**Small unmanned helicopter with a camera gimbal**

**Who needs it**
- Training schools and small inspection crews, who film roofs, power lines and woodland.
- They maintain it themselves, with hand tools.

**Goals**
- Hover for 24 minutes on a charge, at a mean draw of 900 W.
- Carry 0.2 kg of cameras: a zoom camera, 34 × 34 × 70 mm, and a thermal core, 21 × 21 × 42 mm with 35 mm wide lugs.
- Look all round, and from 30° above the horizon to straight down.
- Keep the picture level in banks of up to 20°.
- Send a live picture to the ground.

**Loads and safety**
- Pull-ups to 2 g.
- Level landings at 1 m/s.
- If the main drive stops, the pilot can still land under control.
- The rotors can't start while someone handles the aircraft with its battery in.

**Limits**
- Take-off mass up to 10 kg.
- Main rotor up to 2.0 m across.
- With its blades off, it fits a 2.0 m long load bay.
- Dry weather, up to 35 °C.

**Must work with**
- The crews' chargers, for 44.4 V lithium packs.

**Service**
- Packs are changed in the field with no more than one hand tool.

**Volume and maker**
- 40 a year.
- The maker has a general engineering shop and the usual suppliers: casting, moulding, welding, machining, sheet work, gear cutting, heat treatment, plastics printing, plating and electronics. It doesn't laminate carbon fibre.

The designer's answer:

## What the flight asks for

I budget 7.5 kg at take-off. A 2 g pull-up would then load the hub with 7.5 × 9.81 × 2 = 147 N; I size for 196 N, the load at the 10 kg limit. Hovering for 0.4 h at 900 W takes 360 Wh, which is 81% of two 44.4 V, 5 Ah packs.

The rotor has a radius of 886 mm. Its ideal hover power is √(73.6³ / (2 × 1.225 × 2.47)) = 257 W. The rest of the 900 W covers blade drag, tail, losses and electronics.

## Four choices that fix the layout

| Choice | Taken | Alternative | Why it loses |
|---|---|---|---|
| Camera | under the nose | under the belly | The gimbal hangs 186 mm deep and the belly floor is 107 mm up, so the legs would grow by 79 mm before the ball cleared the ground |
| Main blades | three | two | On a sprung hub, two blades make the tilting moment pulse twice a turn, which shakes the picture |
| Reduction, 7.59:1 | two stages | one | With 17 teeth of module 0.8, the wheel needs 129 teeth and is 103 mm across; the tower is 62 mm wide |
| Tail drive | its own motor | belt from the mast | The belt must twist, keep its tension over 1,062 mm and run inside the boom; a motor needs only wires |

The battery lies in a belly box under the keel. It reaches from 205 mm ahead of the mast to 95 mm behind it, so that pack and gimbal balance the tail. I estimate the centre of gravity within 5 mm of the mast, to be weighed.

## Turning the mast

The motor hangs on the mast's axis. Both gear stages have a centre distance of 24 mm: 0.6 × (20 + 60) / 2 and 0.8 × (17 + 43) / 2. The drive therefore steps back to the layshaft and returns to the same axis.

- **Hover:** at 9 kg the whole draw is about 1,180 W. I estimate that at least a fifth of it goes to the tail, losses and electronics, so the rotor takes up to 1,180 × 0.8 / 136 rad/s = 6.9 N m. The motor's lasting 1.1 N m gives 8.3 N m before losses; I rate the drive at 8.
- **Peak:** 12 N m needs 12 / 7.59 = 1.58 N m. The controller stops at 1.65.
- **Teeth:** 12 N m on a 17.2 mm pitch radius is 698 N. On 10 mm of face, that bends the pinion's teeth at about 290 MPa, so the gears are case-hardened.
- **Power loss:** a roller clutch in the first wheel lets the rotor run on. The servos have a back-up cell.

## Holding the blades

At 1,300 rpm a 0.22 kg blade pulls 0.22 × 0.47 × 136² = 1,900 N. Its 5 mm bolt is plain through both shear planes and carries 48 MPa. The M5 screw that holds each grip on its spindle sees 1,900 / 14.2 = 134 MPa from the blade. Each spindle flaps on a 4 mm pin against a polyurethane ring.

In a 196 N pull-up each blade lifts 65 N, about 0.65 m out. Its own pull holds it down with 0.064 kg m² × 136² = 1,180 N m per radian, so it rises by 65 × 0.65 / 1,180 = 0.036 rad, or 2.1° of the 5° that it can flap. The upper mast bearing takes the lift, at under a sixth of its static rating of about 1,270 N.

The hub clamps the mast. If the clamp slipped, its 4 mm cross bolt would carry 12 N m / 10 mm = 1,200 N in each shear plane, or 95 MPa.

Three servos move the swashplate. Twisting a blade to 20° against its own inertia takes 0.47 N m, which is 16 N on the 29 mm pitch arm. A servo gives 2 N m / 20 mm = 100 N; the rest is for air loads and friction.

## Clearing and balancing the tail

The tail rotor is 280 mm across, with its shaft 1,062 mm behind the mast. That leaves 36 mm between the two discs in plan. It must push with 12 / 1.062 = 11.3 N at peak. This bends the 30 × 1 mm boom at its clamp by 11.3 N × 0.80 m = 9.0 N m, or 14 MPa.

Blade pitch is variable, so the tail motor can hold its speed. The bell crank turns the servo's 43 N into 43 × 26 / 22 = 51 N at the slider, where I estimate a need of 18 N.

## A ball round two cameras

The cameras stack inside a ball of 56 mm radius. Three hollow direct-drive motors turn it, and a slip ring allows endless pan. The roll axis slants 40° from upright. With 40° of roll either way, it tips the tilt axis by asin(sin 40° × sin 40°) = 24°.

A 49 g steel weight balances the ball. If 0.5 kg sat 1 mm off its axis, a 2 g pull-up would ask for 0.01 N m; each motor gives 0.07 lasting. Four rubber mounts carry the gimbal.

## Materials and processes at 40 a year

Without carbon laminate, the plates and boom are aluminium. Sintered nylon needs no tools, so covers can have tabs, ducts and bosses in one piece.

| Pieces | Material | Process | What it asks of the shape |
|---|---|---|---|
| Frames, floor, deck hatches, nose plate, tower sides, swash guide, cradle | 6061-T6 | laser-cut | flat, 2 to 4 mm |
| Cross bars, boom, skids, ties | 6061-T6 | sawn | one constant section |
| Bulkheads, motor plate, tower plates, gear case, lid, boom clamps, tail mount | 6061-T6 | milled | bearing seats open to the cutter |
| Hub, grips, pitch and driver arms, swash ring, tail grips and lever | 7075-T6 | milled | rounded inner corners |
| Swash star | 7075-T6 | turned, flats milled | round body |
| Gears, layshaft | 16MnCr5 | turned, hobbed, hardened, ground | room for the hob to run out |
| Spindles | 16MnCr5 | turned, eye hardened, ground | plain, tough shank |
| Mast | hardened shaft steel | sawn, drilled, ground | straight rod |
| Covers, belly box, legs, fin, gimbal frame and shells | PA12 | sintered from powder | open or vented hollows |
| Tail hub, washers, bushes, guide roller, inspection covers, stub axle, mast collar, balance weight | steel, bronze, brass, 6061-T6 or acetal | turned | round about one axis |
| Power board | FR4 | four-layer board | planes for 50 A |

Motors, servos, blades, bearings, links, radios, autopilot, cameras and pack are bought.

## Leads and the arming plug

The pack's lead loops from the belly hatch to a keyed plug under the stern. A loop plug on the port side cuts both rotor drives, while the electronics stay live. Tail leads run through the boom. Gimbal leads pass the slip ring, then the hollow shafts. Both radio aerials and the compass lie in the nylon belly, below the metal keel.

## Building it and getting back in

Keel and avionics come first, then belly box, power board, boom and legs. The gearbox is built aside and lowered in. Swashplate, head, tail and gimbal follow; covers close over plugged leads, then the blades go on, and the battery and arming plugs go in last.

Two screws and one 2 mm key open the belly hatch. The main motor's screws lie under the gear case, so the lid and gears must come out first.

## Check against the brief

- **24 minutes at 900 W:** missed, on my tally of masses. It works out at 7.5 kg, but the tally with aluminium plates is nearer 8.6 kg. Power then rises to about 1,110 W and endurance falls to 19 minutes. I allow 0.4 kg more for longer, thicker legs; at 9 kg and about 1,180 W, 18 minutes are left. I see no cheap way to shed 1.1 kg: would 18 minutes do for the buyer?
- **Up to 10 kg:** met, at about 9 kg with those legs; to be weighed.
- **Cameras:** met. Drawn 69.5 and 41.5 mm long, both end 2.5 mm behind their windows, so the full 70 and 42 mm fit too. They weigh 165 g here; the other 35 g fit within the 10 kg.
- **View:** met ahead in level flight, with endless pan and 35° up to 95° down. Missed to the sides, where the turning blades cross the picture from about 26° up, and aft, where the legs stand in the picture and the belly hides what is more than about 4° up. Would it do to turn the helicopter instead?
- **Level picture at 20° of bank:** met, 24°.
- **Live picture:** a video modem is fitted; its range is to be tested.
- **2 g:** to be tested. At 8.6 kg the hub load is 169 N; the head is calculated for 196 N, the load at the 10 kg limit.
- **Landing at 1 m/s:** missed at the legs. I estimate 40 MPa in their nylon, which is its limit, and they sink by about 1 m/s × √(8.6 kg / 340,000 N/m) = 5 mm. That leaves 3.5 mm under the ball, which its rubber mounts may use up. Stopping about 0.4 kg of tail also bends the boom, by 1 m/s × √(0.4 kg / 3,900 N/m) = 10 mm. The fin ends 40 mm up, so 25 mm are left under it; if it ended 9 mm up, it would touch the ground.
- **Landing without drive:** missed if the packs' shared lead, its plug or the board fails; otherwise to be tested. If a lone pack failed, the tail rotor would stop too. The battery is therefore two 5 Ah packs in one sleeve, each with its own fuse and a diode to the shared lead. Either can drive both rotors: the peak of 50 A is 10C for one pack. The lead, its plug and the board are not doubled. A fault in any of them would still stop the tail rotor with the main drive, so the tail controller needs a second feed that bypasses them and is also cut for handling. The model doesn't have it yet.
- **Rotors safe to handle:** met with the arming plug out. Pads on the board stay live, and a tool across the arming leads' two pads would power the drives. The battery must be unplugged before the rear cover comes off, as a label on that cover says. A label can't prevent the slip, so those pads must also get an insulating cover, which is still to be drawn.
- **Rotor up to 2.0 m:** met, 1.77 m.
- **Load bay of 2.0 m:** met, 1.77 m with the gimbal at its longest.
- **35 °C:** to be tested. With 45 °C air inside, I estimate that a diode in the gimbal converter would reach 149 °C of 150 at peak current. The board therefore has a synchronous converter, which has no such diode.
- **Pack change:** met, one key.
- **Upkeep with hand tools:** not shown for the bearings. Screwed joints need only keys, spanners and screwdrivers, but many bearings are glued or pressed in. I must work out which of them wear out in service, and supply those ready fitted in their housings or on their shafts.
- **44.4 V:** met; each 5 Ah pack is charged through its own socket.

The main trade-off is the stance. The ball clears the ground by 8.5 mm and the fin by 40 mm. They touch at about 1.8° nose down and 2.2° nose up, so it must land level on flat, hard ground. Longer legs would cure this, but bend more. As a touch can tip it with the rotor turning, they must grow longer and thicker, sized for the 1 m/s landing and sloping ground; the track may have to widen. Their roots already fill the gap between the mounting screws, so that joint must be worked out anew too.

The model that follows doesn't have these longer, thicker legs yet. They, the tail's second feed, the pads' cover, the bearing spares, the open tests and the buyer's answers to both questions hold up its release.

design.py (build123d, millimetres) builds the pieces and their assembly, and ends with product, the parts list, where each made piece names the folder of its shop programs. Its other words: bodies: what moves as one, the first standing still; joins: how the copies of a body hold; joints: a tree, each at 0 in the pose drawn; stops: copies that meet at the end of a range; loops: pins that close a linkage; couples: gears, screws, belts and cables; cables: drawn only; order: each copy with the way it comes from, and how far; show: about six seconds of the product at work; yearly: how many are made in a year; spec: the ratings, loads, sizes and flows of such a product; drives: what moves each axis; tools: tool points with their payload; balances: it walks, flies, swims or balances. Part 1 of 4:

FILE: design.py
"""Unmanned electric helicopter: three-blade main rotor, variable-pitch tail rotor, three-axis camera ball.

The datum is the floor under the mast: x to port, y aft, z up. Airframe pieces that occur once are drawn from
that datum, head pieces from the rotor's centre, gimbal pieces from the ball's centre.
"""

import math

from build123d import *


# Threads and holes
PITCH = {2: 0.4, 2.5: 0.45, 3: 0.5, 4: 0.7, 5: 0.8}
CLEAR = {2: 2.4, 2.5: 2.9, 3: 3.4, 4: 4.5, 5: 5.5}
LEAD_IN = 0.3
BOND, PRINTED_PLAY = 0.02, 0.4  # on the diameter: for retaining compound in metal, for epoxy or a loose fit in sintered nylon
INSERT_D, INSERT_L = 4, 4

SHEET = 2
FRAME_IN = 26
FRAME_OUT = FRAME_IN + SHEET
KEEL_Z, DECK_Z, FRAME_TOP = 154, 175, 200
NOSE_Y, STERN_Y = -383, 260
FLOOR_Z, FLOOR_Y = 156, (-352, 248)
FLOOR_TOP = FLOOR_Z + SHEET
BAR, BAR_X = 8, 12
LEG_Y, LEG_SCREW = (-182, 152), 10
NOSE_PLATE_Z, NOSE_PLATE_T = 194, 3
LOW_BARS = [(y + side * LEG_SCREW, FLOOR_TOP + BAR / 2) for y in LEG_Y for side in (-1, 1)]
TOP_BARS = [(y, FRAME_TOP - BAR / 2) for y in (-108, -215, 120)]
NOSE_BARS = [(y, NOSE_PLATE_Z - BAR / 2) for y in (-340, -372)]
KEEL_SLOTS = [(214, 167, 42, 8), (-18, 167, 32, 5), (-336, 166, 36, 5)]  # y, z, length, height
KEEL_WINDOWS, KEEL_WINDOW_Z = [(-318, -276), (-270, -228), (-204, -165), (-159, -120), (-96, -66)], (179, 194)  # behind the covers
PORT, PORT_Y, PORT_Z, PORT_SCREWS = (33, 10.5), (-113, -228), 165, (20, 5.5)
NOSE_PANEL_SCREWS = [(-376, 178), (-363, 161)]
BED_SCREW, GIMBAL_LEAD_Z, JUNCTION_SCREWS = (10, 166), 181, (-10, 0, 10)

# Avionics
ESC_AT, RADIO_AT, PILOT_AT, TAIL_ESC_AT = (4, -121), (0, -308), (4, -234), (146, 191)
PLUG_Y, ARMING_Y, AERIAL_LEAD_Y = 236, 210, -272
ESC_SIZE, RADIO_SIZE, PILOT_SIZE = (36, 70, 24), (40, 50, 14), (38, 56, 17)
SERVO_BUS_AT, SERVO_BUS_SIZE, CELL_AT, CELL_SIZE = (0, LEG_Y[0]), (44, 28, 12), (0, -343), (45, 17, 12)
BELLY_UNITS = {"Modem aerial": ((0, -240), (80, 10, 1.6)), "Receiver aerial": ((-24, -268), (36, 10, 1.6)), "Compass": ((22, -268), (20, 20, 6))}  # place, size
UNIT_SCREW, SOCKET_H = 18, 3
SOCKETS = {"Autopilot": {"tail": (-16, 4), "supply": (-10, 4), "antenna": (-4, 4), "servos": (2, 4), "main": (8, 4), "service 1": (-16, -8), "service 2": (-16, -20),
                         "receiver": (-8, -22), "compass": (-2, -22), "modem": (4, -22)},
           "Modem": {"supply": (14, 21), "data": (8, 21), "aerial": (2, 21), "gimbal": (14, -21)},
           "Receiver": {"data": (-4, 11), "aerial": (2, 11)},
           "Servo regulator": {"starboard": (-12, 6), "port": (-3, 6), "supply": (5, 6), "rear": (13, 6), "tail": (19, 6), "bus": (6, -9), "cell": (19, -9)},
           "Main controller": {"signal": (8, -31)}, "Back-up cell": {"lead": (19, 0)}, "Compass": {"lead": (-6, 0)}}  # on each unit's top
FOAM, PACK_PAD, FOAM_SQUEEZED = 3, (25, 10, 4), 2.8
BOARD_SIZE, BOARD_Y, BOARD_HOLES, STANDOFF = (48, 100, 1.6), 127, (19, 46), 12
POWER_PADS, BOARD_PLUGS = (6.5, 43, -35), (-9.5, 9.5)  # half spacing, y of the battery's and the motor's pads; x of the two plugs
ARMING_PADS = [(16, 26), (5.5, 21.5)]  # out and back
LEAD_PADS, LEAD_PITCH = {"servos": (-17.5, -37), "gimbal": (17.5, -35), "tail": (-12, 21.5)}, 5.4  # the thinner leads, plus and minus side by side

# Deck covers
DECK_HALF, DECK_TOP, REAR_DECK_TOP, COVER_WALL = 41, 203, 208, 1.5
COVER_SEAMS = (-157, -272)
SEAM = 0.6
REAR_TAPER_Y, REAR_HALF = 150, 32
HATCH = (70, 72)
DIMPLE_Y, DIMPLE_Z = (133, -87, -125, -196, -233, -303, -342), (182, 189, 196)
ANTENNA_Y, ANTENNA_Z, ANTENNA_D, ANTENNA_H, ANTENNA_SCREW = 225, 213, 26, 34, 10

# Belly box
BELLY = [(51, 107), (65, 145), (56, 153)]  # half width and height of floor, chine and roof
BELLY_WALL = 1.6
BELLY_Y = (-286, -120, 85)
BELLY_NOSE, BELLY_STERN = (-302, -350), (118, 150)  # where floor and roof end
BELLY_HANGERS, HANGER_X = ((-272, -160), (-40, 68)), 19
LUG_X, LUG_L = 52.5, 14
PACK, PACK_END = (94, 300, 40), 95

# Landing gear
TRACK, SKID_D, SKID_WALL, FOOT_D, TIE_D, TIE_Z = 290, 12, 1, 14, 4, 4.5
SKID_Z = FOOT_D / 2
LEG_SECTIONS = [(10, 9), (11.5, 9), (13, 9.5), (14, 13.5)]  # at the foot, at both ends of the bend, at the root
LEG_KNEE, LEG_BEND, LEG_ROOT_Z = (81, 161), 45, 167
FOOT_IN, FOOT_OUT, LEG_FLANGE = 10, 24, 4

# Motor housing and tower
BULKHEAD_IN, PLATE = 51, 6
BULKHEAD_Y = BULKHEAD_IN + PLATE / 2
BULKHEAD_SCREWS, BULKHEAD_TOP_X = (162, 170), 38
COVER_END = BULKHEAD_IN + PLATE + 1.3  # the covers lift off past the motor plate
MOTOR_D, MOTOR_FOOT_Z, MOTOR_Z, MOTOR_PCD = 96, 188, 237, 30
TRAY_HALF, TRAY_Z, TOWER_Z = (48, 58), 241, 244
TOWER_IN, TOWER_SIDE, TOWER_TOP = 28, 3, 288
TOWER_FRONT, TOWER_REAR = -25, 45  # inner faces
TOWER_FEET = [(24.5, TOWER_FRONT - PLATE / 2), (20, TOWER_REAR + PLATE / 2)]
TOWER_SCREW_Z, LID_SCREW_Y = (259, 273), (-8, 28)
LID_Z, BOSS_TOP, MAST_BEARING_Z = 281, 315, 304
SHELF_Z, SHELF_T, CASE_ROOM, CASE_HALF = 260, 8, 19.2, 21.3
CASE_SCREWS, CASE_DOWEL_X, DOWEL = [(17, -15.5), (17, 39.5)], 24, (3, 8)
WINDOW_AT, WINDOW_D = (10, 264.5), 26

# Reduction of 7.59 to 1
MODULE_1, PINION_1, WHEEL_1 = 0.6, 20, 60
MODULE_2, PINION_2, WHEEL_2 = 0.8, 17, 43
BACKLASH = 0.06
LAY_Y = MODULE_1 * (PINION_1 + WHEEL_1) / 2
MOTOR_PIN_Z, MAST_PIN_Z = 247.5, 283
CLUTCH_Z, CLUTCH_D, CLUTCH_L, LAY_TEETH = 245.3, 10, 22, (5, 12)
LAY_JOURNAL = 7.01  # m5, for a 697 with C3 play

# Swash servos: standard size, 40 x 20, holes 48 x 10
SERVO, SERVO_HOLES, SERVO_TAB = (20, 40), (10, 48), 2.5
SERVO_Z, SERVO_SHAFT, REAR_SERVO_X = 308.5, 10, -19
HORN, HORN_Z, HORN_T, SERVO_TRAVEL = 20, 8.5, 3, 45
GUIDE_SCREW_Z, GUIDE_T, GUIDE_SLOT = (322, 335), 4, (345, 403)

# Ball links
BALL_D, BALL_SEAT, BALL_TOP, EYE_W, EYE_L = 5.5, 4, 2.6, 3, 16
LINK_L, ROD_L, LEVER_ROD_L, SHORT_LINK = 57, 40, 20, 16
BUSH_D, BUSH_L, BUSH_FLANGE = 3.5, 3.2, 1

# Rotor head with three blades
BLADES, HUB_Z, MAST_D, MAST_Z = 3, 437, 10, (262, 426)
SLIDE_D, SLIDE_Z = 9.95, 340  # from here up the mast is ground to slide in the 10 mm bore of a GE10
HUB_R, HUB_HALF, HUB_BODY, HUB_FOOT = 20, 8, 9, -33
HUB_BOLT_Z, DRIVER_Z, DRIVER_L, DRIVER_LINK = -18.5, -29, 24, 22
HUB_SLIT, HUB_SLIT_END = 2, -13
SPINDLE_D, SPINDLE_IN, SPINDLE_EYE = 8, 5, (11, 13.8)  # the eye's diameter, and the radius where it ends
FLAP_R, FLAP_PIN, FLAP_DAMPER, WASHER_R = 9.5, 4, (12, 7), 20.5
FLAP_BORE, SPINDLE_FIT, SPINDLE_FILLET = FLAP_PIN + 0.03, SPINDLE_D - 0.02, 0.8  # eye and shank as ground
GRIP_IN, GRIP_WEB, GRIP_FORK, GRIP_SLOT, SHIM = 21.5, 44, 50, 56, 0.5
SPINDLE_OUT = GRIP_WEB + 5 + SHIM + 4  # thrust bearing, shim, radial bearing
BOLT_R, ROOT_T, FORK_HALF = 86, 12, 11
BLADE_BOLT = (5, 30, 20)  # thread, length, and the plain shank that the blade swings on
ARM_SEAT, ARM_T, ARM_SCREW_R, PITCH_BALL = 9, 4.5, (30, 40), (2.5, -29, 0)
BLADE_L, BLADE_CHORD, BLADE_SAG = 800, 66, 16
FOLD = (-126, 108)
SWASH_Z, SWASH_R, STAR_R, RING_DROP = 381, 39, 21, 8
COLLAR_Z = 352

BOOM_D, BOOM_WALL, BOOM_Z, BOOM_Y = 30, 1, 195, (195, 1037)
SPIGOT_T, SPIGOT_L, SPIGOT_SCREW_Z = 8, 16, (183, 195)
CLAMP_Y, CLAMP_T, CLAMP_X, SADDLE_SCREW_Z = 254, 12, 20, (177, 183)
FIN_SOCKET_Y, SERVO_LEAD_Y, FIN_NESTED = 1001, 962, 45
FIN = [(40, 1118, 1216, 8.3), (BOOM_Z, 1002, 1198, 15), (291, 1102, 1194, 8)]  # z, leading edge, trailing edge, thickness
TAIL_Y, TAIL_X, PAD_X, BOOM_PAD_X, MOUNT_T = 1062, 72, 11, 19, 3
MOUNT_SCREWS, BOOM_SCREW_Y, MOUNT_STEP = [(22, -10), (22, 10)], (-47, -32), -22
TAIL_MOTOR_HOLES = [(-9.5, 0), (9.5, 0), (0, -8), (0, 8)]  # 16 x 19
TAIL_MOTOR_D, TAIL_MOTOR_L, TAIL_SHAFT = 35, 24, 4
SLIDER_X, TRUNNION = 46, 10.7
TAIL_FORK, TAIL_LEVER, TAIL_LEVER_Z = 22, (26, -30.5), -22.5  # bell crank: the fork's arm; the ball's arm and its y
MICRO_SHAFT, MICRO_HOLES, MICRO_HORN = 6, 28, 7
MICRO_X, MICRO_Y, MICRO_Z = 30.5, -60.5, -15
TAIL_GRIP_IN, TAIL_GRIP_HALF, TAIL_BALL_R, TAIL_BOLT_R = 7, 6, 13, 35
TAIL_BLADE_L, TAIL_ROOT_T = 105, 5
TAIL_BLADE_BOLT = (3, 18, 11)  # thread, length, plain shank

# Gimbal
GIMBAL_AT, BALL_R, CAP_R, BAND_HALF = (0, -477, 66), 56, 57.5, 35
ROLL_SLANT, SPIDER_ANGLE, SPIDER_SLOPE = 40, 31, 30
GIMBAL_MOTOR_D, GIMBAL_MOTOR_L, GIMBAL_PCD = 32, 14, 14
PAN_FACE, ROLL_FACE, TILT_FACE = 83, 72, 37  # where each motor's rotor bears
SPIDER_T, DAMPER_AT, DAMPER_L = 3.5, (63, 97), 12
YOKE_HALF, YOKE_W, YOKE_SCREW = 30, 22, (5.5, 64)
SHELL_SCREWS, CRADLE_SCREW, CRADLE_Z, CRADLE_T = (21, 38), (26, -14), -9, 3
ZOOM_Z, THERMAL_Z, WINDOW_Y, ZOOM_D, THERMAL_D = 11, -19.5, -46, 38, 20
CAP = [(35.6, 45.2), (46.5, 32.5), (56, 16.5)]  # x and radius of its rim, its flank and its flat
CAMERA_SCREW_X, CAMERA_SCREW_Y = 14, (-12, 14)
TILT_RANGE, STOP_R, STOP_D = (-35, 95), 28, 5
WEIGHT_AT, WEIGHT_D, WEIGHT_L = (19, 42, -4), 26, 12  # where it bears on the rear shell

ROTOR_ANGLE, LAG, SWASH_TILT, TAIL_ANGLE = 62, (-4, -21, -9), (-5, 9), 31
PAN, ROLL, TILT = -14, 24, 57

X, Y, Z = Vector(1, 0, 0), Vector(0, 1, 0), Vector(0, 0, 1)
SIDES = (-1, 1)
ADD, CUT, KEEP = Mode.ADD, Mode.SUBTRACT, Mode.INTERSECT
HOLES = []  # the hole table of what has been modelled


# ---------------------------------------------------------------- features

def polar(radius, angle, z=0):
    return Vector(radius * math.cos(math.radians(angle)), radius * math.sin(math.radians(angle)), z)


def circle_of(diameter, count=4, start=45):
    return [polar(diameter / 2, start + k * 360 / count) for k in range(count)]


def corners(u, v):
    return [(a * u, b * v) for a in SIDES for b in SIDES]


def mirrored(half):
    """A whole outline from the half of it that lies at positive u."""
    return [*half, *[(-p[0], *p[1:]) for p in reversed(half) if p[0]]]


def rectangle(u0, u1, v0, v1, radius=0):
    return [(u, v, radius) for u, v in ((u0, v0), (u1, v0), (u1, v1), (u0, v1))]


def outline(plane, points):
    """A sketch through points (u, v), or (u, v, corner radius)."""
    with BuildSketch(plane) as sketch:
        Polygon(*[p[:2] for p in points], align=None)
        for u, v, radius in (p for p in points if len(p) > 2 and p[2]):
            fillet(sketch.vertices().sort_by_distance((u, v, 0))[0], radius)
    return sketch.sketch


def prism(axis, points, start, end, mode=ADD, turn=0):
    """An outline extruded along x (points are y, z), y (x, z) or z (x, y), and turned about z."""
    plane, way = {"x": (Plane.YZ.offset(start), X), "y": (Plane.XZ.offset(-start), Y), "z": (Plane.XY.offset(start), Z)}[axis]
    extrude(outline(plane, points).rotate(Axis.Z, turn), amount=end - start, dir=way.rotate(Axis.Z, turn), mode=mode)


def block(x0, x1, y0, y1, z0, z1, mode=ADD):
    with Locations(((x0 + x1) / 2, (y0 + y1) / 2, (z0 + z1) / 2)):
        Box(abs(x1 - x0), abs(y1 - y0), abs(z1 - z0), mode=mode)


def boss(d, at, way, length, mode=ADD):
    with Locations(Plane(origin=at, z_dir=way)):
        Cylinder(d / 2, length, align=(Align.CENTER, Align.CENTER, Align.MIN), mode=mode)


def cone(d0, d1, at, way, length, mode=ADD):
    with Locations(Plane(origin=at, z_dir=way)):
        Cone(d0 / 2, d1 / 2, length, align=(Align.CENTER, Align.CENTER, Align.MIN), mode=mode)


def turned(points, mode=ADD):
    """A profile of (radius, z) revolved about z."""
    revolve(outline(Plane.XZ, points), Axis.Z, mode=mode)


def hole(d, at, way, depth, kind="drill", through=True):
    boss(d, at, way, depth, CUT)
    HOLES.append(dict(kind=kind, d=d, at=Vector(at), way=Vector(way), depth=depth, through=through))


def tapped(m, at, way, depth, through=False):
    """A blind thread is drilled three pitches deeper."""
    hole(m, at, way, depth, "tap", through)
    if not through:
        boss(m - PITCH[m], at, way, depth + 3 * PITCH[m], CUT)


def lead_in():
    """Chamfers the mouth of the last hole."""
    last = HOLES[-1]
    last["lead"] = last["d"] + 2 * LEAD_IN
    cone(last["lead"], last["d"], last["at"], last["way"], LEAD_IN, CUT)


def reamed(d, at, way, depth, through=True):
    """A blind one has a lead-in."""
    hole(d, at, way, depth, "ream", through)
    if not through:
        boss(d - 0.2, at, way, depth + 0.6, CUT)
        lead_in()


def seat(d, at, way, depth):
    """A bored seat with its shoulder and lead-in."""
    hole(d, at, way, depth, "seat", False)
    lead_in()


def countersunk(m, at, way, depth):
    """For an ISO 10642 head."""
    hole(CLEAR[m], at, way, depth)
    HOLES[-1]["sink"] = 2.24 * m
    cone(2.24 * m, m, at, way, 0.62 * m, CUT)


def insert_hole(at, way, depth=INSERT_L + 1.5):
    boss(INSERT_D, at, way, depth, CUT)


def teeth(module, count, start, end):
    """Involute teeth of 20 degrees; the first tooth points along x."""
    pitch, pressure = module * count / 2, math.radians(20)
    base, root, tip = pitch * math.cos(pressure), pitch - 1.25 * module, pitch + module

    def half(radius):
        angle = math.acos(min(base / radius, 1))
        return math.degrees((math.pi * module - 2 * BACKLASH) / (4 * pitch) + math.tan(pressure) - pressure - math.tan(angle) + angle)

    low = max(base, root)
    radii = [low, (low + tip) / 2, tip]
    with BuildLine() as tooth:
        for side in SIDES:
            ThreePointArc(*[polar(r, side * half(r)) for r in radii])
            if low > root:
                Line(polar(root, side * half(low)), polar(low, side * half(low)))
        Line(polar(tip, -half(tip)), polar(tip, half(tip)))
        Line(polar(root, half(low)), polar(root, 360 / count - half(low)))
    with BuildSketch(Plane.XY.offset(start)) as sketch:
        make_face([edge.rotate(Axis.Z, k * 360 / count) for k in range(count) for edge in tooth.edges()])
    extrude(sketch.sketch, amount=end - start, dir=Z)


def aerofoil(plane, lead, trail, thick, edge=0.8):
    """A symmetric four-digit section along the plane's x, with a blunt trailing edge."""
    def half(s):
        return 5 * thick * (0.2969 * s ** 0.5 - 0.126 * s - 0.3516 * s ** 2 + 0.2843 * s ** 3 - 0.1036 * s ** 4) + s * edge / 2

    stations = (1, 0.8, 0.6, 0.4, 0.25, 0.12, 0.05, 0.012)
    upper = [(lead + (trail - lead) * s, half(s)) for s in stations]
    points = [*upper, (lead, 0), *[(u, -v) for u, v in reversed(upper)]]
    with BuildSketch(plane) as sketch:
        with BuildLine():
            Spline(*points)
            Line(points[-1], points[0])
        make_face()
    return sketch.sketch


# ---------------------------------------------------------------- keel

def make_side_frame(sockets=PORT_Y, slots=KEEL_SLOTS):
    notch = BULKHEAD_IN + PLATE + 0.2
    step = NOSE_BARS[0][0] + 12
    screws = [*LOW_BARS, *TOP_BARS, *NOSE_BARS, *NOSE_PANEL_SCREWS, BED_SCREW,
              *[(side * BULKHEAD_Y, z) for side in SIDES for z in BULKHEAD_SCREWS],
              *[(BOOM_Y[0] - SPIGOT_T / 2, z) for z in SPIGOT_SCREW_Z], *[(CLAMP_Y, z) for z in SADDLE_SCREW_Z]]
    with BuildPart() as part:
        prism("z", [(NOSE_Y + 16, KEEL_Z, 3), (STERN_Y, KEEL_Z, 3), (STERN_Y, FRAME_TOP, 2), (notch, FRAME_TOP, 1), (notch, DECK_Z), (-notch, DECK_Z),
                    (-notch, FRAME_TOP, 1), (step, FRAME_TOP, 1), (step, NOSE_PLATE_Z), (NOSE_Y, NOSE_PLATE_Z, 1), (NOSE_Y, DECK_Z, 3)], 0, SHEET)
        with BuildSketch():
            for y, z, length, height in slots:
                with Locations((y, z)):
                    SlotOverall(length, height)
            for fore, aft in KEEL_WINDOWS:
                with Locations(((fore + aft) / 2, sum(KEEL_WINDOW_Z) / 2)):
                    RectangleRounded(aft - fore, KEEL_WINDOW_Z[1] - KEEL_WINDOW_Z[0], 4)
            with Locations(*[(y, PORT_Z) for y in sockets]):
                RectangleRounded(*PORT, 1.5)
            with Locations(*screws):
                Circle(CLEAR[3] / 2)
        extrude(amount=SHEET, mode=CUT)
        for y in sockets:
            for u, v in corners(*PORT_SCREWS):
                tapped(2, (y + u, PORT_Z + v, SHEET), -Z, SHEET, True)
    return part.part


def make_port_frame():
    return make_side_frame([ARMING_Y], KEEL_SLOTS[1:])


def floor_screws():
    """Where screws come up through the floor: into bars and bulkheads, into the boxes, into the standoffs."""
    return ([(side * BAR_X, y) for y in [*(y for y, _ in LOW_BARS), -BULKHEAD_Y, BULKHEAD_Y] for side in SIDES],
            [(x, y + side * UNIT_SCREW) for x, y in (ESC_AT, RADIO_AT) for side in SIDES],
            [(x, BOARD_Y + y) for x, y in corners(*BOARD_HOLES)])


def make_floor():
    with BuildPart() as part:
        with BuildSketch():
            with Locations((0, sum(FLOOR_Y) / 2)):
                RectangleRounded(2 * FRAME_IN - 0.4, FLOOR_Y[1] - FLOOR_Y[0], 2)
            with Locations(*sum(floor_screws(), []), *[(side * HANGER_X, y) for ys in BELLY_HANGERS for y in ys for side in SIDES]):
                Circle(CLEAR[3] / 2, mode=CUT)
            with Locations((0, 2), (0, BOARD_Y - 20)):  # cooling air
                SlotOverall(54, 26, rotation=90, mode=CUT)
            with Locations((0, BOOM_Y[0] + SPIGOT_L / 2), (0, AERIAL_LEAD_Y)):  # for the boom's screw and the aerials' leads
                Circle(4, mode=CUT)
            with Locations((0, PLUG_Y)):
                RectangleRounded(*PORT, 1.5, mode=CUT)
        extrude(amount=SHEET)
        for u, v in corners(*PORT_SCREWS):
            tapped(2, (u, PLUG_Y + v, SHEET), -Z, SHEET, True)
    return part.part


def make_cross_bar():
    with BuildPart() as part:
        Box(2 * FRAME_IN, BAR, BAR)
        for side in SIDES:
            tapped(3, (side * FRAME_IN, 0, 0), -side * X, 7.5)
            tapped(3, (side * BAR_X, 0, BAR / 2), -Z, BAR, True)
    return part.part


def make_bulkhead():
    with BuildPart() as part:
        prism("y", mirrored([(FRAME_IN, FLOOR_TOP), (FRAME_IN, DECK_Z + 0.5), (39, DECK_Z + 0.5), (39, DECK_TOP), (46, TRAY_Z)]), -PLATE / 2, PLATE / 2)
        prism("y", rectangle(-14, 14, 219, 236, 4), -PLATE, PLATE, CUT)  # motor leads
        prism("y", mirrored([(8.5, 161, 2), (8.5, 169, 1), (15.5, 169, 2), (15.5, DECK_Z, 2)]), -PLATE, PLATE, CUT)  # harness
        for side in SIDES:
            tapped(3, (side * BULKHEAD_TOP_X, 0, TRAY_Z), -Z, 8.5)
            tapped(3, (side * BAR_X, 0, FLOOR_TOP), Z, 7.5)
            for z in BULKHEAD_SCREWS:
                tapped(3, (side * FRAME_IN, 0, z), -side * X, 7.5)
    return part.part


def make_nose_plate():
    pan_y = GIMBAL_AT[1]
    with BuildPart() as part:
        prism("z", mirrored([(FRAME_OUT + 2, NOSE_BARS[0][0] + 11, 3), (FRAME_OUT + 2, NOSE_Y - 1), (37, NOSE_Y - 1, 1), (37, NOSE_Y - 9, 20), (14, pan_y + 14, 20), (14, pan_y - 17, 12)]), 0, NOSE_PLATE_T)
        with BuildSketch():
            with Locations(*[(side * BAR_X, y) for y, _ in NOSE_BARS for side in SIDES], (0, pan_y + 10)):
                Circle(CLEAR[3] / 2)
            with Locations((0, pan_y)):
                Circle(CLEAR[5] / 2)
        extrude(amount=NOSE_PLATE_T, mode=CUT)
    return part.part


CHIN = Plane(origin=(0, NOSE_Y, DECK_Z), x_dir=X, z_dir=(0, KEEL_Z - DECK_Z, -16)).location * Pos(0, -6)  # on the panel's slanted face


def make_nose_panel():
    half, top = FRAME_IN - PRINTED_PLAY / 2, NOSE_PLATE_Z - PRINTED_PLAY
    with BuildPart() as part:
        prism("x", [(NOSE_Y, top), (NOSE_Y, DECK_Z), (NOSE_Y + 16, KEEL_Z), (FLOOR_Y[0] - 1, KEEL_Z), (FLOOR_Y[0] - 1, KEEL_Z + 2),
                    (NOSE_Y + 17, KEEL_Z + 2), (NOSE_Y + 2, DECK_Z + 0.7), (NOSE_Y + 2, top)], -half, half)
        for side in SIDES:
            for y, z in NOSE_PANEL_SCREWS:
                boss(7, (side * half, y, z), -side * X, 9)
                prism("x", [(y, z + 2), (y - 6, z + 1), (y - 5.5, z - 2.5), (y, z - 2)] if z > DECK_Z else [(y - 2, z), (y - 2, z - 6), (y + 2, z - 6), (y + 2, z)],
                      *sorted((side * half, side * (half - 9))))
                boss(2.3, (side * half, y, z), -side * X, 8.5, CUT)
        boss(8, (0, NOSE_Y - 1, GIMBAL_LEAD_Z), Y, 4, CUT)  # gimbal lead
        for x in (-18, -11, 11, 18):  # cooling air
            prism("y", rectangle(x - 1.5, x + 1.5, 183, 191, 1), NOSE_Y - 1, NOSE_Y + 3, CUT)
        block(-0.7, 0.7, NOSE_Y - 1, NOSE_Y + 3, 187, 192, CUT)
        with Locations(*[CHIN * Pos(x, 0) for x in JUNCTION_SCREWS]):
            Cylinder(CLEAR[2] / 2, 6, mode=CUT)
    return part.part


# ---------------------------------------------------------------- deck covers

def cover_section(top, half=DECK_HALF):
    """An open channel with a ledge at each foot."""
    wall, ledge = COVER_WALL, FRAME_OUT + 2.7
    return mirrored([(half - 2, top), (half, top - 2), (half, DECK_Z), (ledge, DECK_Z), (ledge, DECK_Z + wall), (half - wall, DECK_Z + wall),
                     (half - wall, top - 2.6), (half - 2.6, top - wall)][::-1])


def dimples(start, end):
    for side in SIDES:
        with Locations(*[(side * DECK_HALF, y, z) for y in DIMPLE_Y if start < y < end for z in DIMPLE_Z]):
            Cylinder(1.2, 1, rotation=(0, 90, 0), mode=CUT)


def deck_cover(start, end, screw_y, seat_z):
    prism("y", cover_section(DECK_TOP), start + SEAM / 2, end - SEAM / 2)
    dimples(start, end)
    block(-FRAME_OUT, FRAME_OUT, screw_y - 4, screw_y + 4, seat_z, DECK_TOP - 1)
    for side in SIDES:
        boss(CLEAR[3], (side * BAR_X, screw_y, DECK_TOP), -Z, 10, CUT)
        prism("z", rectangle(-22, 22, *sorted((screw_y + side * 8, screw_y + side * 30)), 4), DECK_TOP - 2, DECK_TOP + 1, CUT)


def cover_tab(start, end):
    """The tab that laps the seam to the next cover."""
    for side in SIDES:
        block(side * (DECK_HALF - 2), side * (DECK_HALF + 1.7), start, end, DECK_Z - 4.5, DECK_Z - PRINTED_PLAY)
        block(side * (DECK_HALF + PRINTED_PLAY), side * (DECK_HALF + 1.7), start, end, DECK_Z - 1, DECK_Z + 3)


def make_main_cover():
    end = SEAM / 2 - COVER_END
    with BuildPart() as part:
        deck_cover(COVER_SEAMS[0], end, TOP_BARS[0][0], FRAME_TOP)
        for side in SIDES:  # cheeks that guard the leads
            prism("x", [(end - 1, DECK_TOP - 1), (end - 1, 221), (end - 5, 221), (end - 12, DECK_TOP + 6), (end - 12, DECK_TOP - 1)], side * 22 - 1, side * 22 + 1)
        block(-22, 22, end - 13.5, end - 12, DECK_TOP - 1, DECK_TOP + 6)
        block(-21, 21, end - 12, end, DECK_TOP - 2, DECK_TOP + 1, CUT)
    return part.part


def make_middle_cover():
    aft, fore = COVER_SEAMS
    with BuildPart() as part:
        deck_cover(fore, aft, TOP_BARS[1][0], FRAME_TOP)
        for start, end, root in ((aft - 17, aft + 4, aft - 17), (fore - 11, fore + 11, fore + 1)):
            cover_tab(start, end)
            for side in SIDES:
                block(side * (DECK_HALF - 2), side * (DECK_HALF + 1.7), root, root + 10, DECK_Z - 1, DECK_Z + 1)
    return part.part


def make_nose_cover():
    with BuildPart() as part:
        deck_cover(NOSE_Y, COVER_SEAMS[1], NOSE_BARS[0][0], NOSE_PLATE_Z + NOSE_PLATE_T)
        block(-DECK_HALF + 1, DECK_HALF - 1, NOSE_Y + SEAM / 2, NOSE_Y + 2, NOSE_PLATE_Z + NOSE_PLATE_T + PRINTED_PLAY, DECK_TOP - 1.2)
        for side in SIDES:  # groove behind the front edge
            block(side * (DECK_HALF - 0.5), side * DECK_HALF, NOSE_Y + 5.5, NOSE_Y + 6.5, DECK_Z, DECK_TOP, CUT)
    return part.part


def make_rear_cover():
    start, end = COVER_END, CLAMP_Y - CLAMP_T / 2 - SEAM
    screw_y, spine = TOP_BARS[2][0], BOOM_Y[0] - 2
    with BuildPart() as part:
        prism("y", cover_section(REAR_DECK_TOP), start, REAR_TAPER_Y)
        dimples(start, end)
        loft([outline(Plane.XZ.offset(-y), cover_section(REAR_DECK_TOP, half)) for y, half in ((REAR_TAPER_Y, DECK_HALF), (end, REAR_HALF + 0.5))], ruled=True)
        block(-FRAME_OUT, FRAME_OUT, screw_y - 4, screw_y + 4, FRAME_TOP, REAR_DECK_TOP - 1)
        block(-FRAME_OUT, FRAME_OUT, end - 2, end, FRAME_TOP, REAR_DECK_TOP - 1)
        prism("y", mirrored([(11, REAR_DECK_TOP - 1), (5, BOOM_Z + BOOM_D / 2 + 1.8)]), spine - 2, end)
        boss(ANTENNA_D, (0, ANTENNA_Y, REAR_DECK_TOP - 1), Z, ANTENNA_Z - REAR_DECK_TOP + 1)
        boss(BOOM_D + 0.8, (0, spine, BOOM_Z), Y, end - spine, CUT)
        boss(3.5, (8, ANTENNA_Y - 6, ANTENNA_Z), (0.5, -0.8, -1), 14, CUT)  # antenna lead
        boss(3.5, (8, ANTENNA_Y - 6, ANTENNA_Z), (-0.5, 0.8, 1), 2, CUT)
        prism("z", rectangle(13, 19, start - 3, start + 11, 2.5), REAR_DECK_TOP - 3, REAR_DECK_TOP + 1, CUT)  # lead of the rear servo
        for side in SIDES:
            boss(CLEAR[3], (side * BAR_X, screw_y, REAR_DECK_TOP), -Z, 10, CUT)
            boss(CLEAR[2.5], (side * ANTENNA_SCREW, ANTENNA_Y, ANTENNA_Z), -Z, 8, CUT)
            boss(5.2, (side * ANTENNA_SCREW, ANTENNA_Y, ANTENNA_Z - 2.5), -Z, 6, CUT)
            for y in (67, 76, 157):  # vents under the top edge
                boss(2, (side * DECK_HALF, y, 202), -side * X, 4, CUT)
            cone(10, 2, (side * (DECK_HALF - 0.5), 104, 189), Y, 22)  # air scoop
            cone(7, 1, (side * (DECK_HALF - 0.5), 104, 189), Y, 15, CUT)
            block(side * (DECK_HALF - 7), side * (DECK_HALF - COVER_WALL), 103, 127, 183, 195, CUT)
    return part.part


def make_hatch():
    with BuildPart() as part:
        with BuildSketch():
            RectangleRounded(*HATCH, 4)
            with GridLocations(2 * BAR_X, 0, 2, 1):
                Circle(CLEAR[3] / 2, mode=CUT)
        extrude(amount=SHEET)
    return part.part


def make_motor_bed():
    length, height = 2 * (BULKHEAD_IN - SEAM), MOTOR_FOOT_Z - DECK_Z - 1.5
    with BuildPart() as part:
        for inset, start, mode in ((0, 0, ADD), (COVER_WALL, COVER_WALL, CUT)):
            with BuildSketch(Plane.XY.offset(DECK_Z + start)):
                Rectangle(2 * (DECK_HALF - inset), length + 2 * inset)
                Circle(MOTOR_D / 2 + 1 - inset)
            extrude(amount=height, mode=mode)
        boss(36, (0, 0, DECK_Z), Z, COVER_WALL, CUT)
        for x, y in corners(DECK_HALF + 3, 39):  # cooling air
            boss(16, (x, y, DECK_Z - 2), X * (-x / abs(x)), 10, CUT)
        for side in SIDES:
            y, z = BED_SCREW
            block(side * (FRAME_IN - 7), side * (FRAME_IN - PRINTED_PLAY / 2), y - 4, y + 4, z - 4, DECK_Z + 1)
            boss(2.3, (side * FRAME_IN, y, z), -side * X, 8, CUT)
    return part.part


# ---------------------------------------------------------------- belly box

BELLY_FLOOR, BELLY_ROOF = BELLY[0][1], BELLY[2][1]
PACK_Z = BELLY_FLOOR + BELLY_WALL
LUG_TOP = BELLY_ROOF - BELLY_WALL


def belly_section(y, inset=0):
    with BuildSketch(Plane.XZ.offset(-y)) as sketch:
        Polygon(*mirrored(BELLY), align=None)
        if inset:
            offset(amount=-inset, kind=Kind.INTERSECTION)
    return sketch.sketch


def belly_lugs(y, way):
    """Two lugs with inserts, which reach into the next section."""
    for side in SIDES:
        block(side * (LUG_X - 4), side * (LUG_X + 3), y - way * 8, y + way * LUG_L, LUG_TOP - 7, LUG_TOP - 0.1)
        block(side * (LUG_X - 4), side * (LUG_X + 3), y - way * 8, y - way * SEAM, LUG_TOP - 1, LUG_TOP + 1)
        insert_hole((side * LUG_X, y + way * LUG_L / 2, LUG_TOP - 0.1), -Z)


def belly_tube(start, end, hangers, lug_screws):
    extrude(belly_section(start), amount=end - start, dir=Y)
    extrude(belly_section(start, BELLY_WALL), amount=end - start, dir=Y, mode=CUT)
    for side in SIDES:
        block(side * (PACK[0] / 2 + 0.5), side * (BELLY[0][0] - 0.5), start, end, PACK_Z - 0.5, PACK_Z + 5)  # guides of the pack
        for y in hangers:
            boss(9, (side * HANGER_X, y, FLOOR_Z), -Z, FLOOR_Z - LUG_TOP)
            insert_hole((side * HANGER_X, y, FLOOR_Z), -Z)
        for y in lug_screws:
            boss(CLEAR[3], (side * LUG_X, y, BELLY_ROOF), -Z, BELLY_WALL, CUT)


def make_belly_front():
    start, end = BELLY_Y[:2]
    stop = PACK_END - PACK[1] - FOAM_SQUEEZED
    with BuildPart() as part:
        belly_tube(start, end - SEAM, BELLY_HANGERS[0], [start + LUG_L / 2])
        block(-30, 30, stop - 2, stop, PACK_Z - 0.5, LUG_TOP + 0.5)  # stop of the pack
        boss(10, (0, AERIAL_LEAD_Y, BELLY_ROOF), -Z, BELLY_WALL, CUT)  # leads of the aerials and the compass
        belly_lugs(end - SEAM, 1)
    return part.part


def make_belly_rear():
    start, end = BELLY_Y[1:]
    with BuildPart() as part:
        belly_tube(start, end, BELLY_HANGERS[1], [start - SEAM + LUG_L / 2, end - LUG_L / 2])
        guide = PACK[0] / 2 + 0.5
        prism("z", mirrored([(guide, end - 12), (guide + 2.3, end)]), PACK_Z, PACK_Z + 5, CUT)  # ramps that lead the pack in
        prism("x", [(end - 5, PACK_Z), (end, PACK_Z - 0.7), (end, PACK_Z)], -guide - 1, guide + 1, CUT)
    return part.part


def belly_cap(y, way, faces):
    """The box's section, cut off by slanted faces of three points each, and hollow."""
    inside = Vector(0, y + way * 5, (BELLY_FLOOR + BELLY_ROOF) / 2)
    for inset, mode in ((0, ADD), (BELLY_WALL, CUT)):
        with BuildPart() as body:
            extrude(belly_section(y, inset), amount=80, dir=way * Y)
            for a, b, c in ([Vector(p) for p in face] for face in faces):
                normal = (b - a).cross(c - a).normalized()
                normal *= math.copysign(1, normal.dot(inside - a))
                split(bisect_by=Plane(origin=a + normal * inset, z_dir=normal))
        add(body.part, mode=mode)


def make_belly_nose():
    (floor_x, _), (chine_x, chine_z), _ = BELLY
    low, high = BELLY_NOSE
    with BuildPart() as part:
        belly_cap(BELLY_Y[0] - SEAM, -1, [[(-1, low, BELLY_FLOOR), (1, low, BELLY_FLOOR), (0, high, BELLY_ROOF)],
                                           *[[(s * floor_x, low, BELLY_FLOOR), (s * chine_x, low, chine_z), (s * 42, high, BELLY_ROOF)] for s in SIDES]])
        belly_lugs(BELLY_Y[0], 1)
    return part.part


def make_belly_hatch():
    low, high = BELLY_STERN
    with BuildPart() as part:
        belly_cap(BELLY_Y[2] + SEAM, 1, [[(-1, low, BELLY_FLOOR), (1, low, BELLY_FLOOR), (0, high, BELLY_ROOF)]])
        for side in SIDES:  # stops of the pack
            prism("x", [(PACK_END, PACK_Z - 0.5), (low - 1, PACK_Z - 0.5), (high - 3, LUG_TOP + 0.5), (PACK_END, LUG_TOP + 0.5)], side * 14 - 1, side * 14 + 1)
            prism("z", rectangle(side * 59 - 1.2, side * 59 + 1.2, 116, 127, 1), BELLY[1][1] + 1, BELLY_ROOF, CUT)  # vents
        belly_lugs(BELLY_Y[2], -1)
        boss(11, (-30, PACK_END, 115), Y, high - PACK_END, CUT)  # the pack's lead
        block(-34, -26, BELLY_Y[2], high, BELLY_FLOOR, 115, CUT)  # open to the rim, so that the hatch comes off the lead
    return part.part


# ---------------------------------------------------------------- landing gear

def make_leg():
    """The port front and starboard rear leg; its toe points to -y."""
    foot, root = Vector(TRACK / 2, 0, SKID_Z), Vector(FRAME_OUT + 1, 0, LEG_ROOT_Z)
    knee = Vector(LEG_KNEE[0], 0, LEG_KNEE[1])
    up = (knee - foot).normalized()
    with BuildPart() as part:
        with BuildLine() as path:
            FilletPolyline(foot, knee, root, radius=LEG_BEND)
        shin, bend, thigh = path.edges().sort_by(Axis.X, reverse=True)
        inward = (root - knee).normalized()
        stations = [(foot, up), (foot + up * shin.length, up), (root - inward * thigh.length, inward), (root, inward)]
        sections = [outline(Plane(origin=at, x_dir=Y, z_dir=along), rectangle(-w / 2, w / 2, -h / 2, h / 2, 2)) for (at, along), (w, h) in zip(stations, LEG_SECTIONS)]
        loft(sections[:2], ruled=True)
        sweep(sections[1:3], path=bend, multisection=True)
        loft(sections[2:], ruled=True)
        boss(FOOT_D, foot + Y * FOOT_IN, -Y, FOOT_IN + FOOT_OUT)
        with Locations(Plane(origin=foot - Y * FOOT_OUT, z_dir=-Y)):
            Sphere(FOOT_D / 2, arc_size1=0, align=None)
        spigot = SKID_D - 2 * SKID_WALL - PRINTED_PLAY
        boss(spigot, foot + Y * FOOT_IN, Y, 14)
        cone(spigot, spigot - 2, foot + Y * (FOOT_IN + 14), Y, 1)
        prism("x", [(-7.5, SKID_Z + 3), (7.5, SKID_Z + 3), (4, SKID_Z + 13), (-4, SKID_Z + 13)], TRACK / 2 - 5.5, TRACK / 2 - 1.5)  # gussets
        boss(TIE_D + 4, (TRACK / 2, 0, TIE_Z), -X, 13)
        boss(TIE_D + PRINTED_PLAY, (TRACK / 2, 0, TIE_Z), -X, 13, CUT)
        prism("x", rectangle(-LEG_SCREW - 5, LEG_SCREW + 5, FLOOR_Z, DECK_Z - 1, 3), FRAME_OUT, FRAME_OUT + LEG_FLANGE)
        for side in SIDES:
            boss(CLEAR[3], (FRAME_OUT, side * LEG_SCREW, LOW_BARS[0][1]), X, LEG_FLANGE, CUT)
        across = Y.cross(up)
        for along in (38, 47, 83, 92, 128, 136):  # for cable ties
            boss(2.2, foot + up * along - across * 7, across, 14, CUT)
    return part.part


def make_mirrored_leg():
    with BuildPart() as part:
        add(mirror(make_leg(), Plane.XZ, mode=Mode.PRIVATE))
    return part.part


SKID_L = LEG_Y[1] - LEG_Y[0] - 2 * FOOT_IN
TIE_L = TRACK - 1


def make_skid():
    with BuildPart() as part:
        Cylinder(SKID_D / 2, SKID_L)
        Cylinder(SKID_D / 2 - SKID_WALL, SKID_L, mode=CUT)
    return part.part


def make_tie():
    with BuildPart() as part:
        Cylinder(TIE_D / 2, TIE_L)
    return part.part


# ---------------------------------------------------------------- tower and reduction

SHELF_TOP = SHELF_Z + SHELF_T
LID_SCREW_Z = (LID_Z + TOWER_TOP) / 2
LAY_Z = TOWER_Z - 5
WHEEL_L = MAST_BEARING_Z - SHELF_TOP - 0.1


def case_screws(z):
    return [(side * x, y, z) for x, y in CASE_SCREWS for side in SIDES]


def case_dowels(z):
    return [(side * CASE_DOWEL_X, WINDOW_AT[0], z) for side in SIDES]


def dowel_holes(z, way, spare=0.5):
    for at in case_dowels(z):
        reamed(DOWEL[0], at, way, DOWEL[1] / 2 + spare, False)


def make_motor_plate():
    with BuildPart() as part:
        prism("z", rectangle(-TRAY_HALF[0], TRAY_HALF[0], -TRAY_HALF[1], TRAY_HALF[1], 2), TRAY_Z, TOWER_Z)
        prism("z", mirrored([(CASE_HALF, -22, 8), (29, WINDOW_AT[0], 20), (CASE_HALF, 44, 5)]), MOTOR_Z, TRAY_Z)
        seat(16, (0, 0, TOWER_Z), -Z, TOWER_Z - MOTOR_Z)  # the motor's pilot and its shaft seal
        seat(17.01, (0, LAY_Y, TOWER_Z), -Z, 5)
        boss(13, (0, LAY_Y, LAY_Z), -Z, 0.6, CUT)
        dowel_holes(TOWER_Z, -Z)
        for at in case_screws(TOWER_Z):
            tapped(3, at, -Z, TOWER_Z - MOTOR_Z, True)
        for at in circle_of(MOTOR_PCD):
            countersunk(4, at + Z * TOWER_Z, -Z, TOWER_Z - MOTOR_Z)
        for x, y in [*corners(BULKHEAD_TOP_X, BULKHEAD_Y), *[(side * x, y) for x, y in TOWER_FEET for side in SIDES]]:
            hole(CLEAR[3], (x, y, TOWER_Z), -Z, TOWER_Z - TRAY_Z)
    return part.part


TOWER_POCKET = rectangle(-16.5, 16.5, TOWER_Z + 4, LID_Z - 1, 6)  # lightens the inner faces


def tower_end(servo_xs, foot_x, open_by=0):
    """What the front and the rear plate share: a window and four threads for each servo, threads in the edges."""
    half = SERVO[0] / 2 + 0.2
    prism("y", rectangle(min(servo_xs) - half - open_by, max(servo_xs) + half, SERVO_Z - SERVO[1] / 2 - 0.2, SERVO_Z + SERVO[1] / 2 + 0.2, 2), -PLATE, PLATE, CUT)
    for x in servo_xs:
        for u, v in corners(SERVO_HOLES[0] / 2, SERVO_HOLES[1] / 2):
            tapped(3, (x + u, -PLATE / 2, SERVO_Z + v), Y, PLATE, True)
    for side in SIDES:
        tapped(3, (side * foot_x, 0, TOWER_Z), Z, 8.5)
        for z in TOWER_SCREW_Z:
            tapped(3, (side * TOWER_IN, 0, z), -side * X, 6.5)


def make_tower_front():
    with BuildPart() as part:
        prism("y", mirrored([(TOWER_IN, TOWER_Z), (TOWER_IN, TOWER_TOP + 2), (TOWER_IN + TOWER_SIDE, TOWER_TOP + 6), (TOWER_IN + TOWER_SIDE, 337, 2)]), -PLATE / 2, PLATE / 2)
        tower_end([-SERVO[0] / 2, SERVO[0] / 2], TOWER_FEET[0][0])
        prism("y", TOWER_POCKET, 2 - PLATE / 2, PLATE, CUT)
    return part.part


def make_tower_rear():
    edge = -TOWER_IN - TOWER_SIDE - 1
    with BuildPart() as part:
        prism("y", [(-TOWER_IN, TOWER_Z), (TOWER_IN, TOWER_Z), (TOWER_IN, TOWER_TOP), (9, TOWER_TOP, 6), (9, 341, 2), (edge, 341, 2),
                    (edge, SERVO_Z), (-TOWER_IN, SERVO_Z)], -PLATE / 2, PLATE / 2)
        tower_end([REAR_SERVO_X], TOWER_FEET[1][0], open_by=10)
        prism("y", TOWER_POCKET, -PLATE, PLATE / 2 - 2, CUT)
        for z in GUIDE_SCREW_Z:
            tapped(3, (0, -PLATE / 2, z), Y, PLATE, True)
    return part.part


def tower_side_screws():
    return [*[(y, z) for _, y in TOWER_FEET for z in TOWER_SCREW_Z], *[(y, LID_SCREW_Z) for y in LID_SCREW_Y]]


def make_tower_side():
    with BuildPart() as part:
        prism("z", rectangle(TOWER_FRONT - PLATE, TOWER_REAR + PLATE, TOWER_Z, TOWER_TOP, 1), 0, TOWER_SIDE)
        with BuildSketch():
            with Locations(*tower_side_screws()):
                Circle(CLEAR[3] / 2)
            with Locations(WINDOW_AT):
                Circle(WINDOW_D / 2)
        extrude(amount=TOWER_SIDE, mode=CUT)
    return part.part


def make_inspection_cover():
    spigot, top = WINDOW_D / 2 - 0.15, TOWER_SIDE + 1.5
    with BuildPart() as part:
        turned([(CLEAR[3] / 2, 0), (spigot - 0.4, 0), (spigot, 0.4), (spigot, TOWER_SIDE), (17, TOWER_SIDE), (17, top - 0.5), (16.5, top), (CLEAR[3] / 2, top)])
    return part.part


def make_gear_case():
    """A closed wall round both stages. Its shelf holds the mast's foot bearing; dowels locate it on the motor plate, and the lid on it."""
    rib_y = WINDOW_AT[0]
    with BuildPart() as part:
        prism("z", mirrored([(8, -CASE_HALF, 20), (CASE_HALF, -19, 4.5), (CASE_HALF, rib_y - 8, 6.5), (TOWER_IN, rib_y - 3.5), (TOWER_IN, rib_y + 3.5),
                             (CASE_HALF, rib_y + 8, 6.5), (CASE_HALF, 43, 4.5), (8, TOWER_REAR - 0.2, 20)]), TOWER_Z, LID_Z)
        for level, end in ((SHELF_Z, TOWER_Z), (SHELF_TOP, LID_Z)):
            with BuildSketch(Plane.XY.offset(level)):
                with Locations((0, LAY_Y / 2)):
                    SlotCenterToCenter(LAY_Y, 2 * CASE_ROOM, rotation=90)
            extrude(amount=end - level, mode=CUT)
        seat(22 + BOND, (0, 0, SHELF_TOP), -Z, 6)
        boss(18, (0, 0, SHELF_Z), Z, SHELF_T, CUT)
        boss(21, (0, LAY_Y, SHELF_Z), Z, SHELF_T, CUT)
        dowel_holes(TOWER_Z, Z, 0)
        dowel_holes(LID_Z, -Z, 0)
        for z, inward in ((LID_Z, -Z), (TOWER_Z, Z)):
            for at in case_screws(z):
                hole(CLEAR[3], at, inward, (LID_Z - TOWER_Z) / 2)
        for side in SIDES:  # grease goes in by the hole of each cover's screw, to both stages
            hole(5, (side * 15.5, rib_y, SHELF_TOP), -Z, SHELF_T)
            tapped(3, (side * TOWER_IN, *WINDOW_AT), -side * X, 10.5, True)
    return part.part


def make_tower_lid():
    with BuildPart() as part:
        block(-TOWER_IN, TOWER_IN, TOWER_FRONT + 0.2, TOWER_REAR - 0.2, LID_Z, TOWER_TOP)
        boss(26, (0, 0, TOWER_TOP), Z, BOSS_TOP - TOWER_TOP)  # neck for the mast's upper bearing and seal
        seat(22 + BOND, (0, 0, LID_Z), Z, MAST_BEARING_Z + 6 - LID_Z)
        seat(18, (0, 0, BOSS_TOP), -Z, BOSS_TOP - MAST_BEARING_Z - 6)
        seat(17.01, (0, LAY_Y, LID_Z), Z, 5.1)
        boss(13, (0, LAY_Y, LID_Z + 5), Z, 0.6, CUT)
        dowel_holes(LID_Z, Z)
        for at in case_screws(LID_Z):
            hole(CLEAR[3], at, Z, TOWER_TOP - LID_Z)
        for side in SIDES:
            for y in LID_SCREW_Y:
                tapped(3, (side * TOWER_IN, y, LID_SCREW_Z), -side * X, 6.5)
    return part.part


def make_motor_pinion():
    with BuildPart() as part:
        teeth(MODULE_1, PINION_1, 5, 14)
        boss(10.3, (0, 0, 0), Z, 5)
        boss(6, (0, 0, 0), Z, 14, CUT)
        cone(6 + 2 * LEAD_IN, 6, (0, 0, 0), Z, LEAD_IN, CUT)
        reamed(2, (-5.15, 0, 2.5), X, 10.3)
    return part.part


def make_lay_wheel():
    low, high = LAY_TEETH
    with BuildPart() as part:
        teeth(MODULE_1, WHEEL_1, low, high)
        turned([(0, 0), (10, 0), (10, low, 1), (12, low), (12, high), (10, high, 1), (10, CLUTCH_L), (0, CLUTCH_L)])
        boss(13.98, (0, 0, 0), Z, CLUTCH_L, CUT)  # N6, for an HFL1022
        cone(13.98 + 2 * LEAD_IN, 13.98, (0, 0, CLUTCH_L), -Z, LEAD_IN, CUT)
    return part.part


LAY_STEPS = [z - LAY_Z for z in (CLUTCH_Z, SHELF_TOP + 0.5, LID_Z - 1, LID_Z, LID_Z + 5)]


def make_layshaft():
    """The clutch's rollers run on the hardened and ground shaft itself."""
    clutch, gear, gear_end, journal, end = LAY_STEPS
    r, race = LAY_JOURNAL / 2, CLUTCH_D / 2
    with BuildPart() as part:
        turned([(0, 0), (r - 0.4, 0), (r, 0.4), (r, clutch), (race - 0.4, clutch), (race, clutch + 0.4), (race, gear), (5.7, gear), (5.7, gear_end), (4.8, gear_end),
                (4.8, journal), (r, journal), (r, end - 0.4), (r - 0.4, end), (0, end)])
        teeth(MODULE_2, PINION_2, gear, gear_end)
    return part.part

def make_lay_washer():
    with BuildPart() as part:
        turned([(3.55, 0), (5, 0), (5, 0.4), (9, 0.4), (9, CLUTCH_Z - TOWER_Z), (3.55, CLUTCH_Z - TOWER_Z)])
    return part.part


def make_main_wheel():
    """Its hub sleeves the mast from bearing to bearing, and carries the bending past the pin's hole."""
    with BuildPart() as part:
        turned([(5, 0), (6.8, 0), (6.8, 1), (12, 1), (12, 11), (8, 11, 1), (8, 21), (6.8, 24), (6.8, WHEEL_L), (5, WHEEL_L)])
        teeth(MODULE_2, WHEEL_2, 1, 11)
        boss(MAST_D, (0, 0, 0), Z, WHEEL_L, CUT)
        cone(MAST_D + 2 * LEAD_IN, MAST_D, (0, 0, WHEEL_L), -Z, LEAD_IN, CUT)
        reamed(3, (-8, 0, MAST_PIN_Z - SHELF_TOP), X, 16)
    return part.part


def make_mast():
    foot, top = MAST_Z
    with BuildPart() as part:
        boss(MAST_D, (0, 0, 0), Z, SLIDE_Z - foot)
        boss(SLIDE_D, (0, 0, SLIDE_Z - foot), Z, top - SLIDE_Z)
        rims = part.edges().filter_by(GeomType.CIRCLE).sort_by(Axis.Z)
        chamfer([rims[0], rims[-1]], 0.5)
        reamed(3, (-MAST_D / 2, 0, MAST_PIN_Z - foot), X, MAST_D)
        hole(4.1, (0, -MAST_D / 2, HUB_Z + HUB_BOLT_Z - foot), Y, MAST_D)
    return part.part


def make_mast_collar():
    with BuildPart() as part:
        turned(rectangle(SLIDE_D / 2 - 0.035, 6, 0, 3))
    return part.part


def make_swash_guide():
    with BuildPart() as part:
        with BuildSketch():
            with Locations((0, 363)):
                RectangleRounded(15, 94, 2)
            with Locations((0, sum(GUIDE_SLOT) / 2)):
                SlotOverall(GUIDE_SLOT[1] - GUIDE_SLOT[0], ROLLER_D + 0.3, rotation=90, mode=CUT)
            with Locations((0, GUIDE_SLOT[0])):  # the roller goes in here, below its travel
                Circle(4, mode=CUT)
            with Locations(*[(0, z) for z in GUIDE_SCREW_Z]):
                Circle(CLEAR[3] / 2, mode=CUT)
        extrude(amount=GUIDE_T)
    return part.part


# ---------------------------------------------------------------- swashplate and rotor head

BLADE_ANGLES = [k * 360 / BLADES for k in range(BLADES)]
STAR_BALLS = [*[a - 90 for a in BLADE_ANGLES], 0, 180]  # pitch links, then drivers
SWASH_BALLS = [330, 210, 90]  # port, starboard, rear


def make_swash_ring():
    face = SWASH_R - BALL_SEAT
    with BuildPart() as part:
        with BuildSketch(Plane.XY.offset(-3)) as star:
            Circle(18.5)
            for angle in SWASH_BALLS:
                Rectangle(face, 6, rotation=angle, align=(Align.MIN, Align.CENTER))
            fillet([v for v in star.vertices() if abs(math.hypot(v.X, v.Y) - 18.5) < 0.01 and abs(v.Y) > 0.01], 6)
        extrude(amount=6)
        boss(37, (0, 0, -6.5), Z, 3.5)
        seat(32 + BOND, (0, 0, 3), -Z, 8)
        boss(29, (0, 0, -6.5), Z, 2, CUT)
        for angle in SWASH_BALLS:
            tapped(2, polar(face, angle), polar(-1, angle), 6.5)
    return part.part


def make_swash_star():
    face, shoulder = STAR_R - BALL_SEAT, 2 - RING_DROP
    race, spigot, end = (19 + BOND) / 2, (20 - BOND) / 2, shoulder - 5  # for a GE10 and a 6804
    with BuildPart() as part:
        turned([(race + LEAD_IN, 3), (race, 3 - LEAD_IN), (race, -3), (8.4, -3), (8.4, shoulder), (9.1, end), (spigot - LEAD_IN, end),
                (spigot, end + LEAD_IN), (spigot, shoulder), (11.7, shoulder), (11.7, -3), (17.3, -3), (17.3, 3)])
        for angle in STAR_BALLS:
            prism("z", rectangle(face, face + 2, -5, 5), -3, 3, CUT, angle)
            tapped(2, polar(face, angle), polar(-1, angle), 4.2)
    return part.part


SLEEVE_L, ROLLER_D, ROLLER_L, ROLLER_FLANGE = 22.5, 5, 8.6, 1


def make_guide_sleeve():
    with BuildPart() as part:
        turned(rectangle(1.05, 1.5, 0, SLEEVE_L))
    return part.part


def make_guide_roller():
    """A flange on each side of the guide keeps it in the slot."""
    r, inner = ROLLER_D / 2, ROLLER_L - ROLLER_FLANGE
    with BuildPart() as part:
        turned([(1.55, 0), (r + 1, 0), (r + 1, ROLLER_FLANGE), (r, ROLLER_FLANGE), (r, inner), (r + 1, inner), (r + 1, ROLLER_L), (1.55, ROLLER_L)])
    return part.part


def make_hub():
    with BuildPart() as part:
        with BuildSketch(Plane.XY.offset(-HUB_HALF)) as star:
            for angle in BLADE_ANGLES:
                Rectangle(HUB_R, 2 * HUB_HALF, rotation=angle, align=(Align.MIN, Align.CENTER))
            fillet([v for v in star.vertices() if math.hypot(v.X, v.Y) < HUB_R / 2], 9)
        extrude(amount=2 * HUB_HALF)
        prism("z", rectangle(-HUB_BODY, HUB_BODY, -HUB_BODY, HUB_BODY, 5.5), HUB_FOOT, -HUB_HALF)
        reamed(MAST_D, (0, 0, HUB_FOOT), Z, MAST_Z[1] - HUB_Z - HUB_FOOT - 0.4, False)  # the mast's chamfer stops on its step
        for angle in BLADE_ANGLES:
            across = polar(1, angle + 90)
            reamed(FLAP_DAMPER[0], polar(HUB_R, angle), polar(-1, angle), HUB_R - SPINDLE_IN, False)
            reamed(FLAP_PIN - 0.02, polar(FLAP_R, angle) - across * (HUB_HALF + 0.5), across, 2 * HUB_HALF + 1)  # a press fit in both cheeks
        with BuildSketch(Plane.YZ):  # the bolt draws this slit shut on the mast
            with Locations((0, HUB_FOOT)):
                SlotCenterToCenter(2 * (HUB_SLIT_END - HUB_FOOT), HUB_SLIT, rotation=90)
        extrude(amount=HUB_BODY, both=True, mode=CUT)
        hole(4.1, (0, -HUB_BODY, HUB_BOLT_Z), Y, 2 * HUB_BODY)
        tapped(2, (0, -HUB_BODY, DRIVER_Z), Y, HUB_BODY, True)
        tapped(2, (0, HUB_BODY, DRIVER_Z), -Y, HUB_BODY, True)
    return part.part


def make_spindle():
    """It flaps on a pin through its case-hardened eye, where it carries no flap moment; the shank that bends is plain, and stays tough."""
    radius, eye_r = SPINDLE_FIT / 2, SPINDLE_EYE[0] / 2
    neck, length = SPINDLE_EYE[1] - SPINDLE_IN, SPINDLE_OUT - SPINDLE_IN
    with BuildPart() as part:
        turned([(0, 0), (eye_r - 0.6, 0), (eye_r, 1.5), (eye_r, neck), (radius, neck, SPINDLE_FILLET), (radius, length - 0.3), (radius - 0.3, length), (0, length)])
        tapped(5, (0, 0, length), -Z, 11)
        reamed(FLAP_BORE, (0, -eye_r, FLAP_R - SPINDLE_IN), Y, 2 * eye_r)
    return part.part


def make_damper_washer():
    """The damper presses it on the grip's inner bearing, and so takes up the end float."""
    length = GRIP_IN - WASHER_R
    with BuildPart() as part:
        turned([(4.05, 0), (5.5, 0), (5.5, length - 0.4), (4.9, length - 0.4), (4.9, length), (4.05, length)])
    return part.part
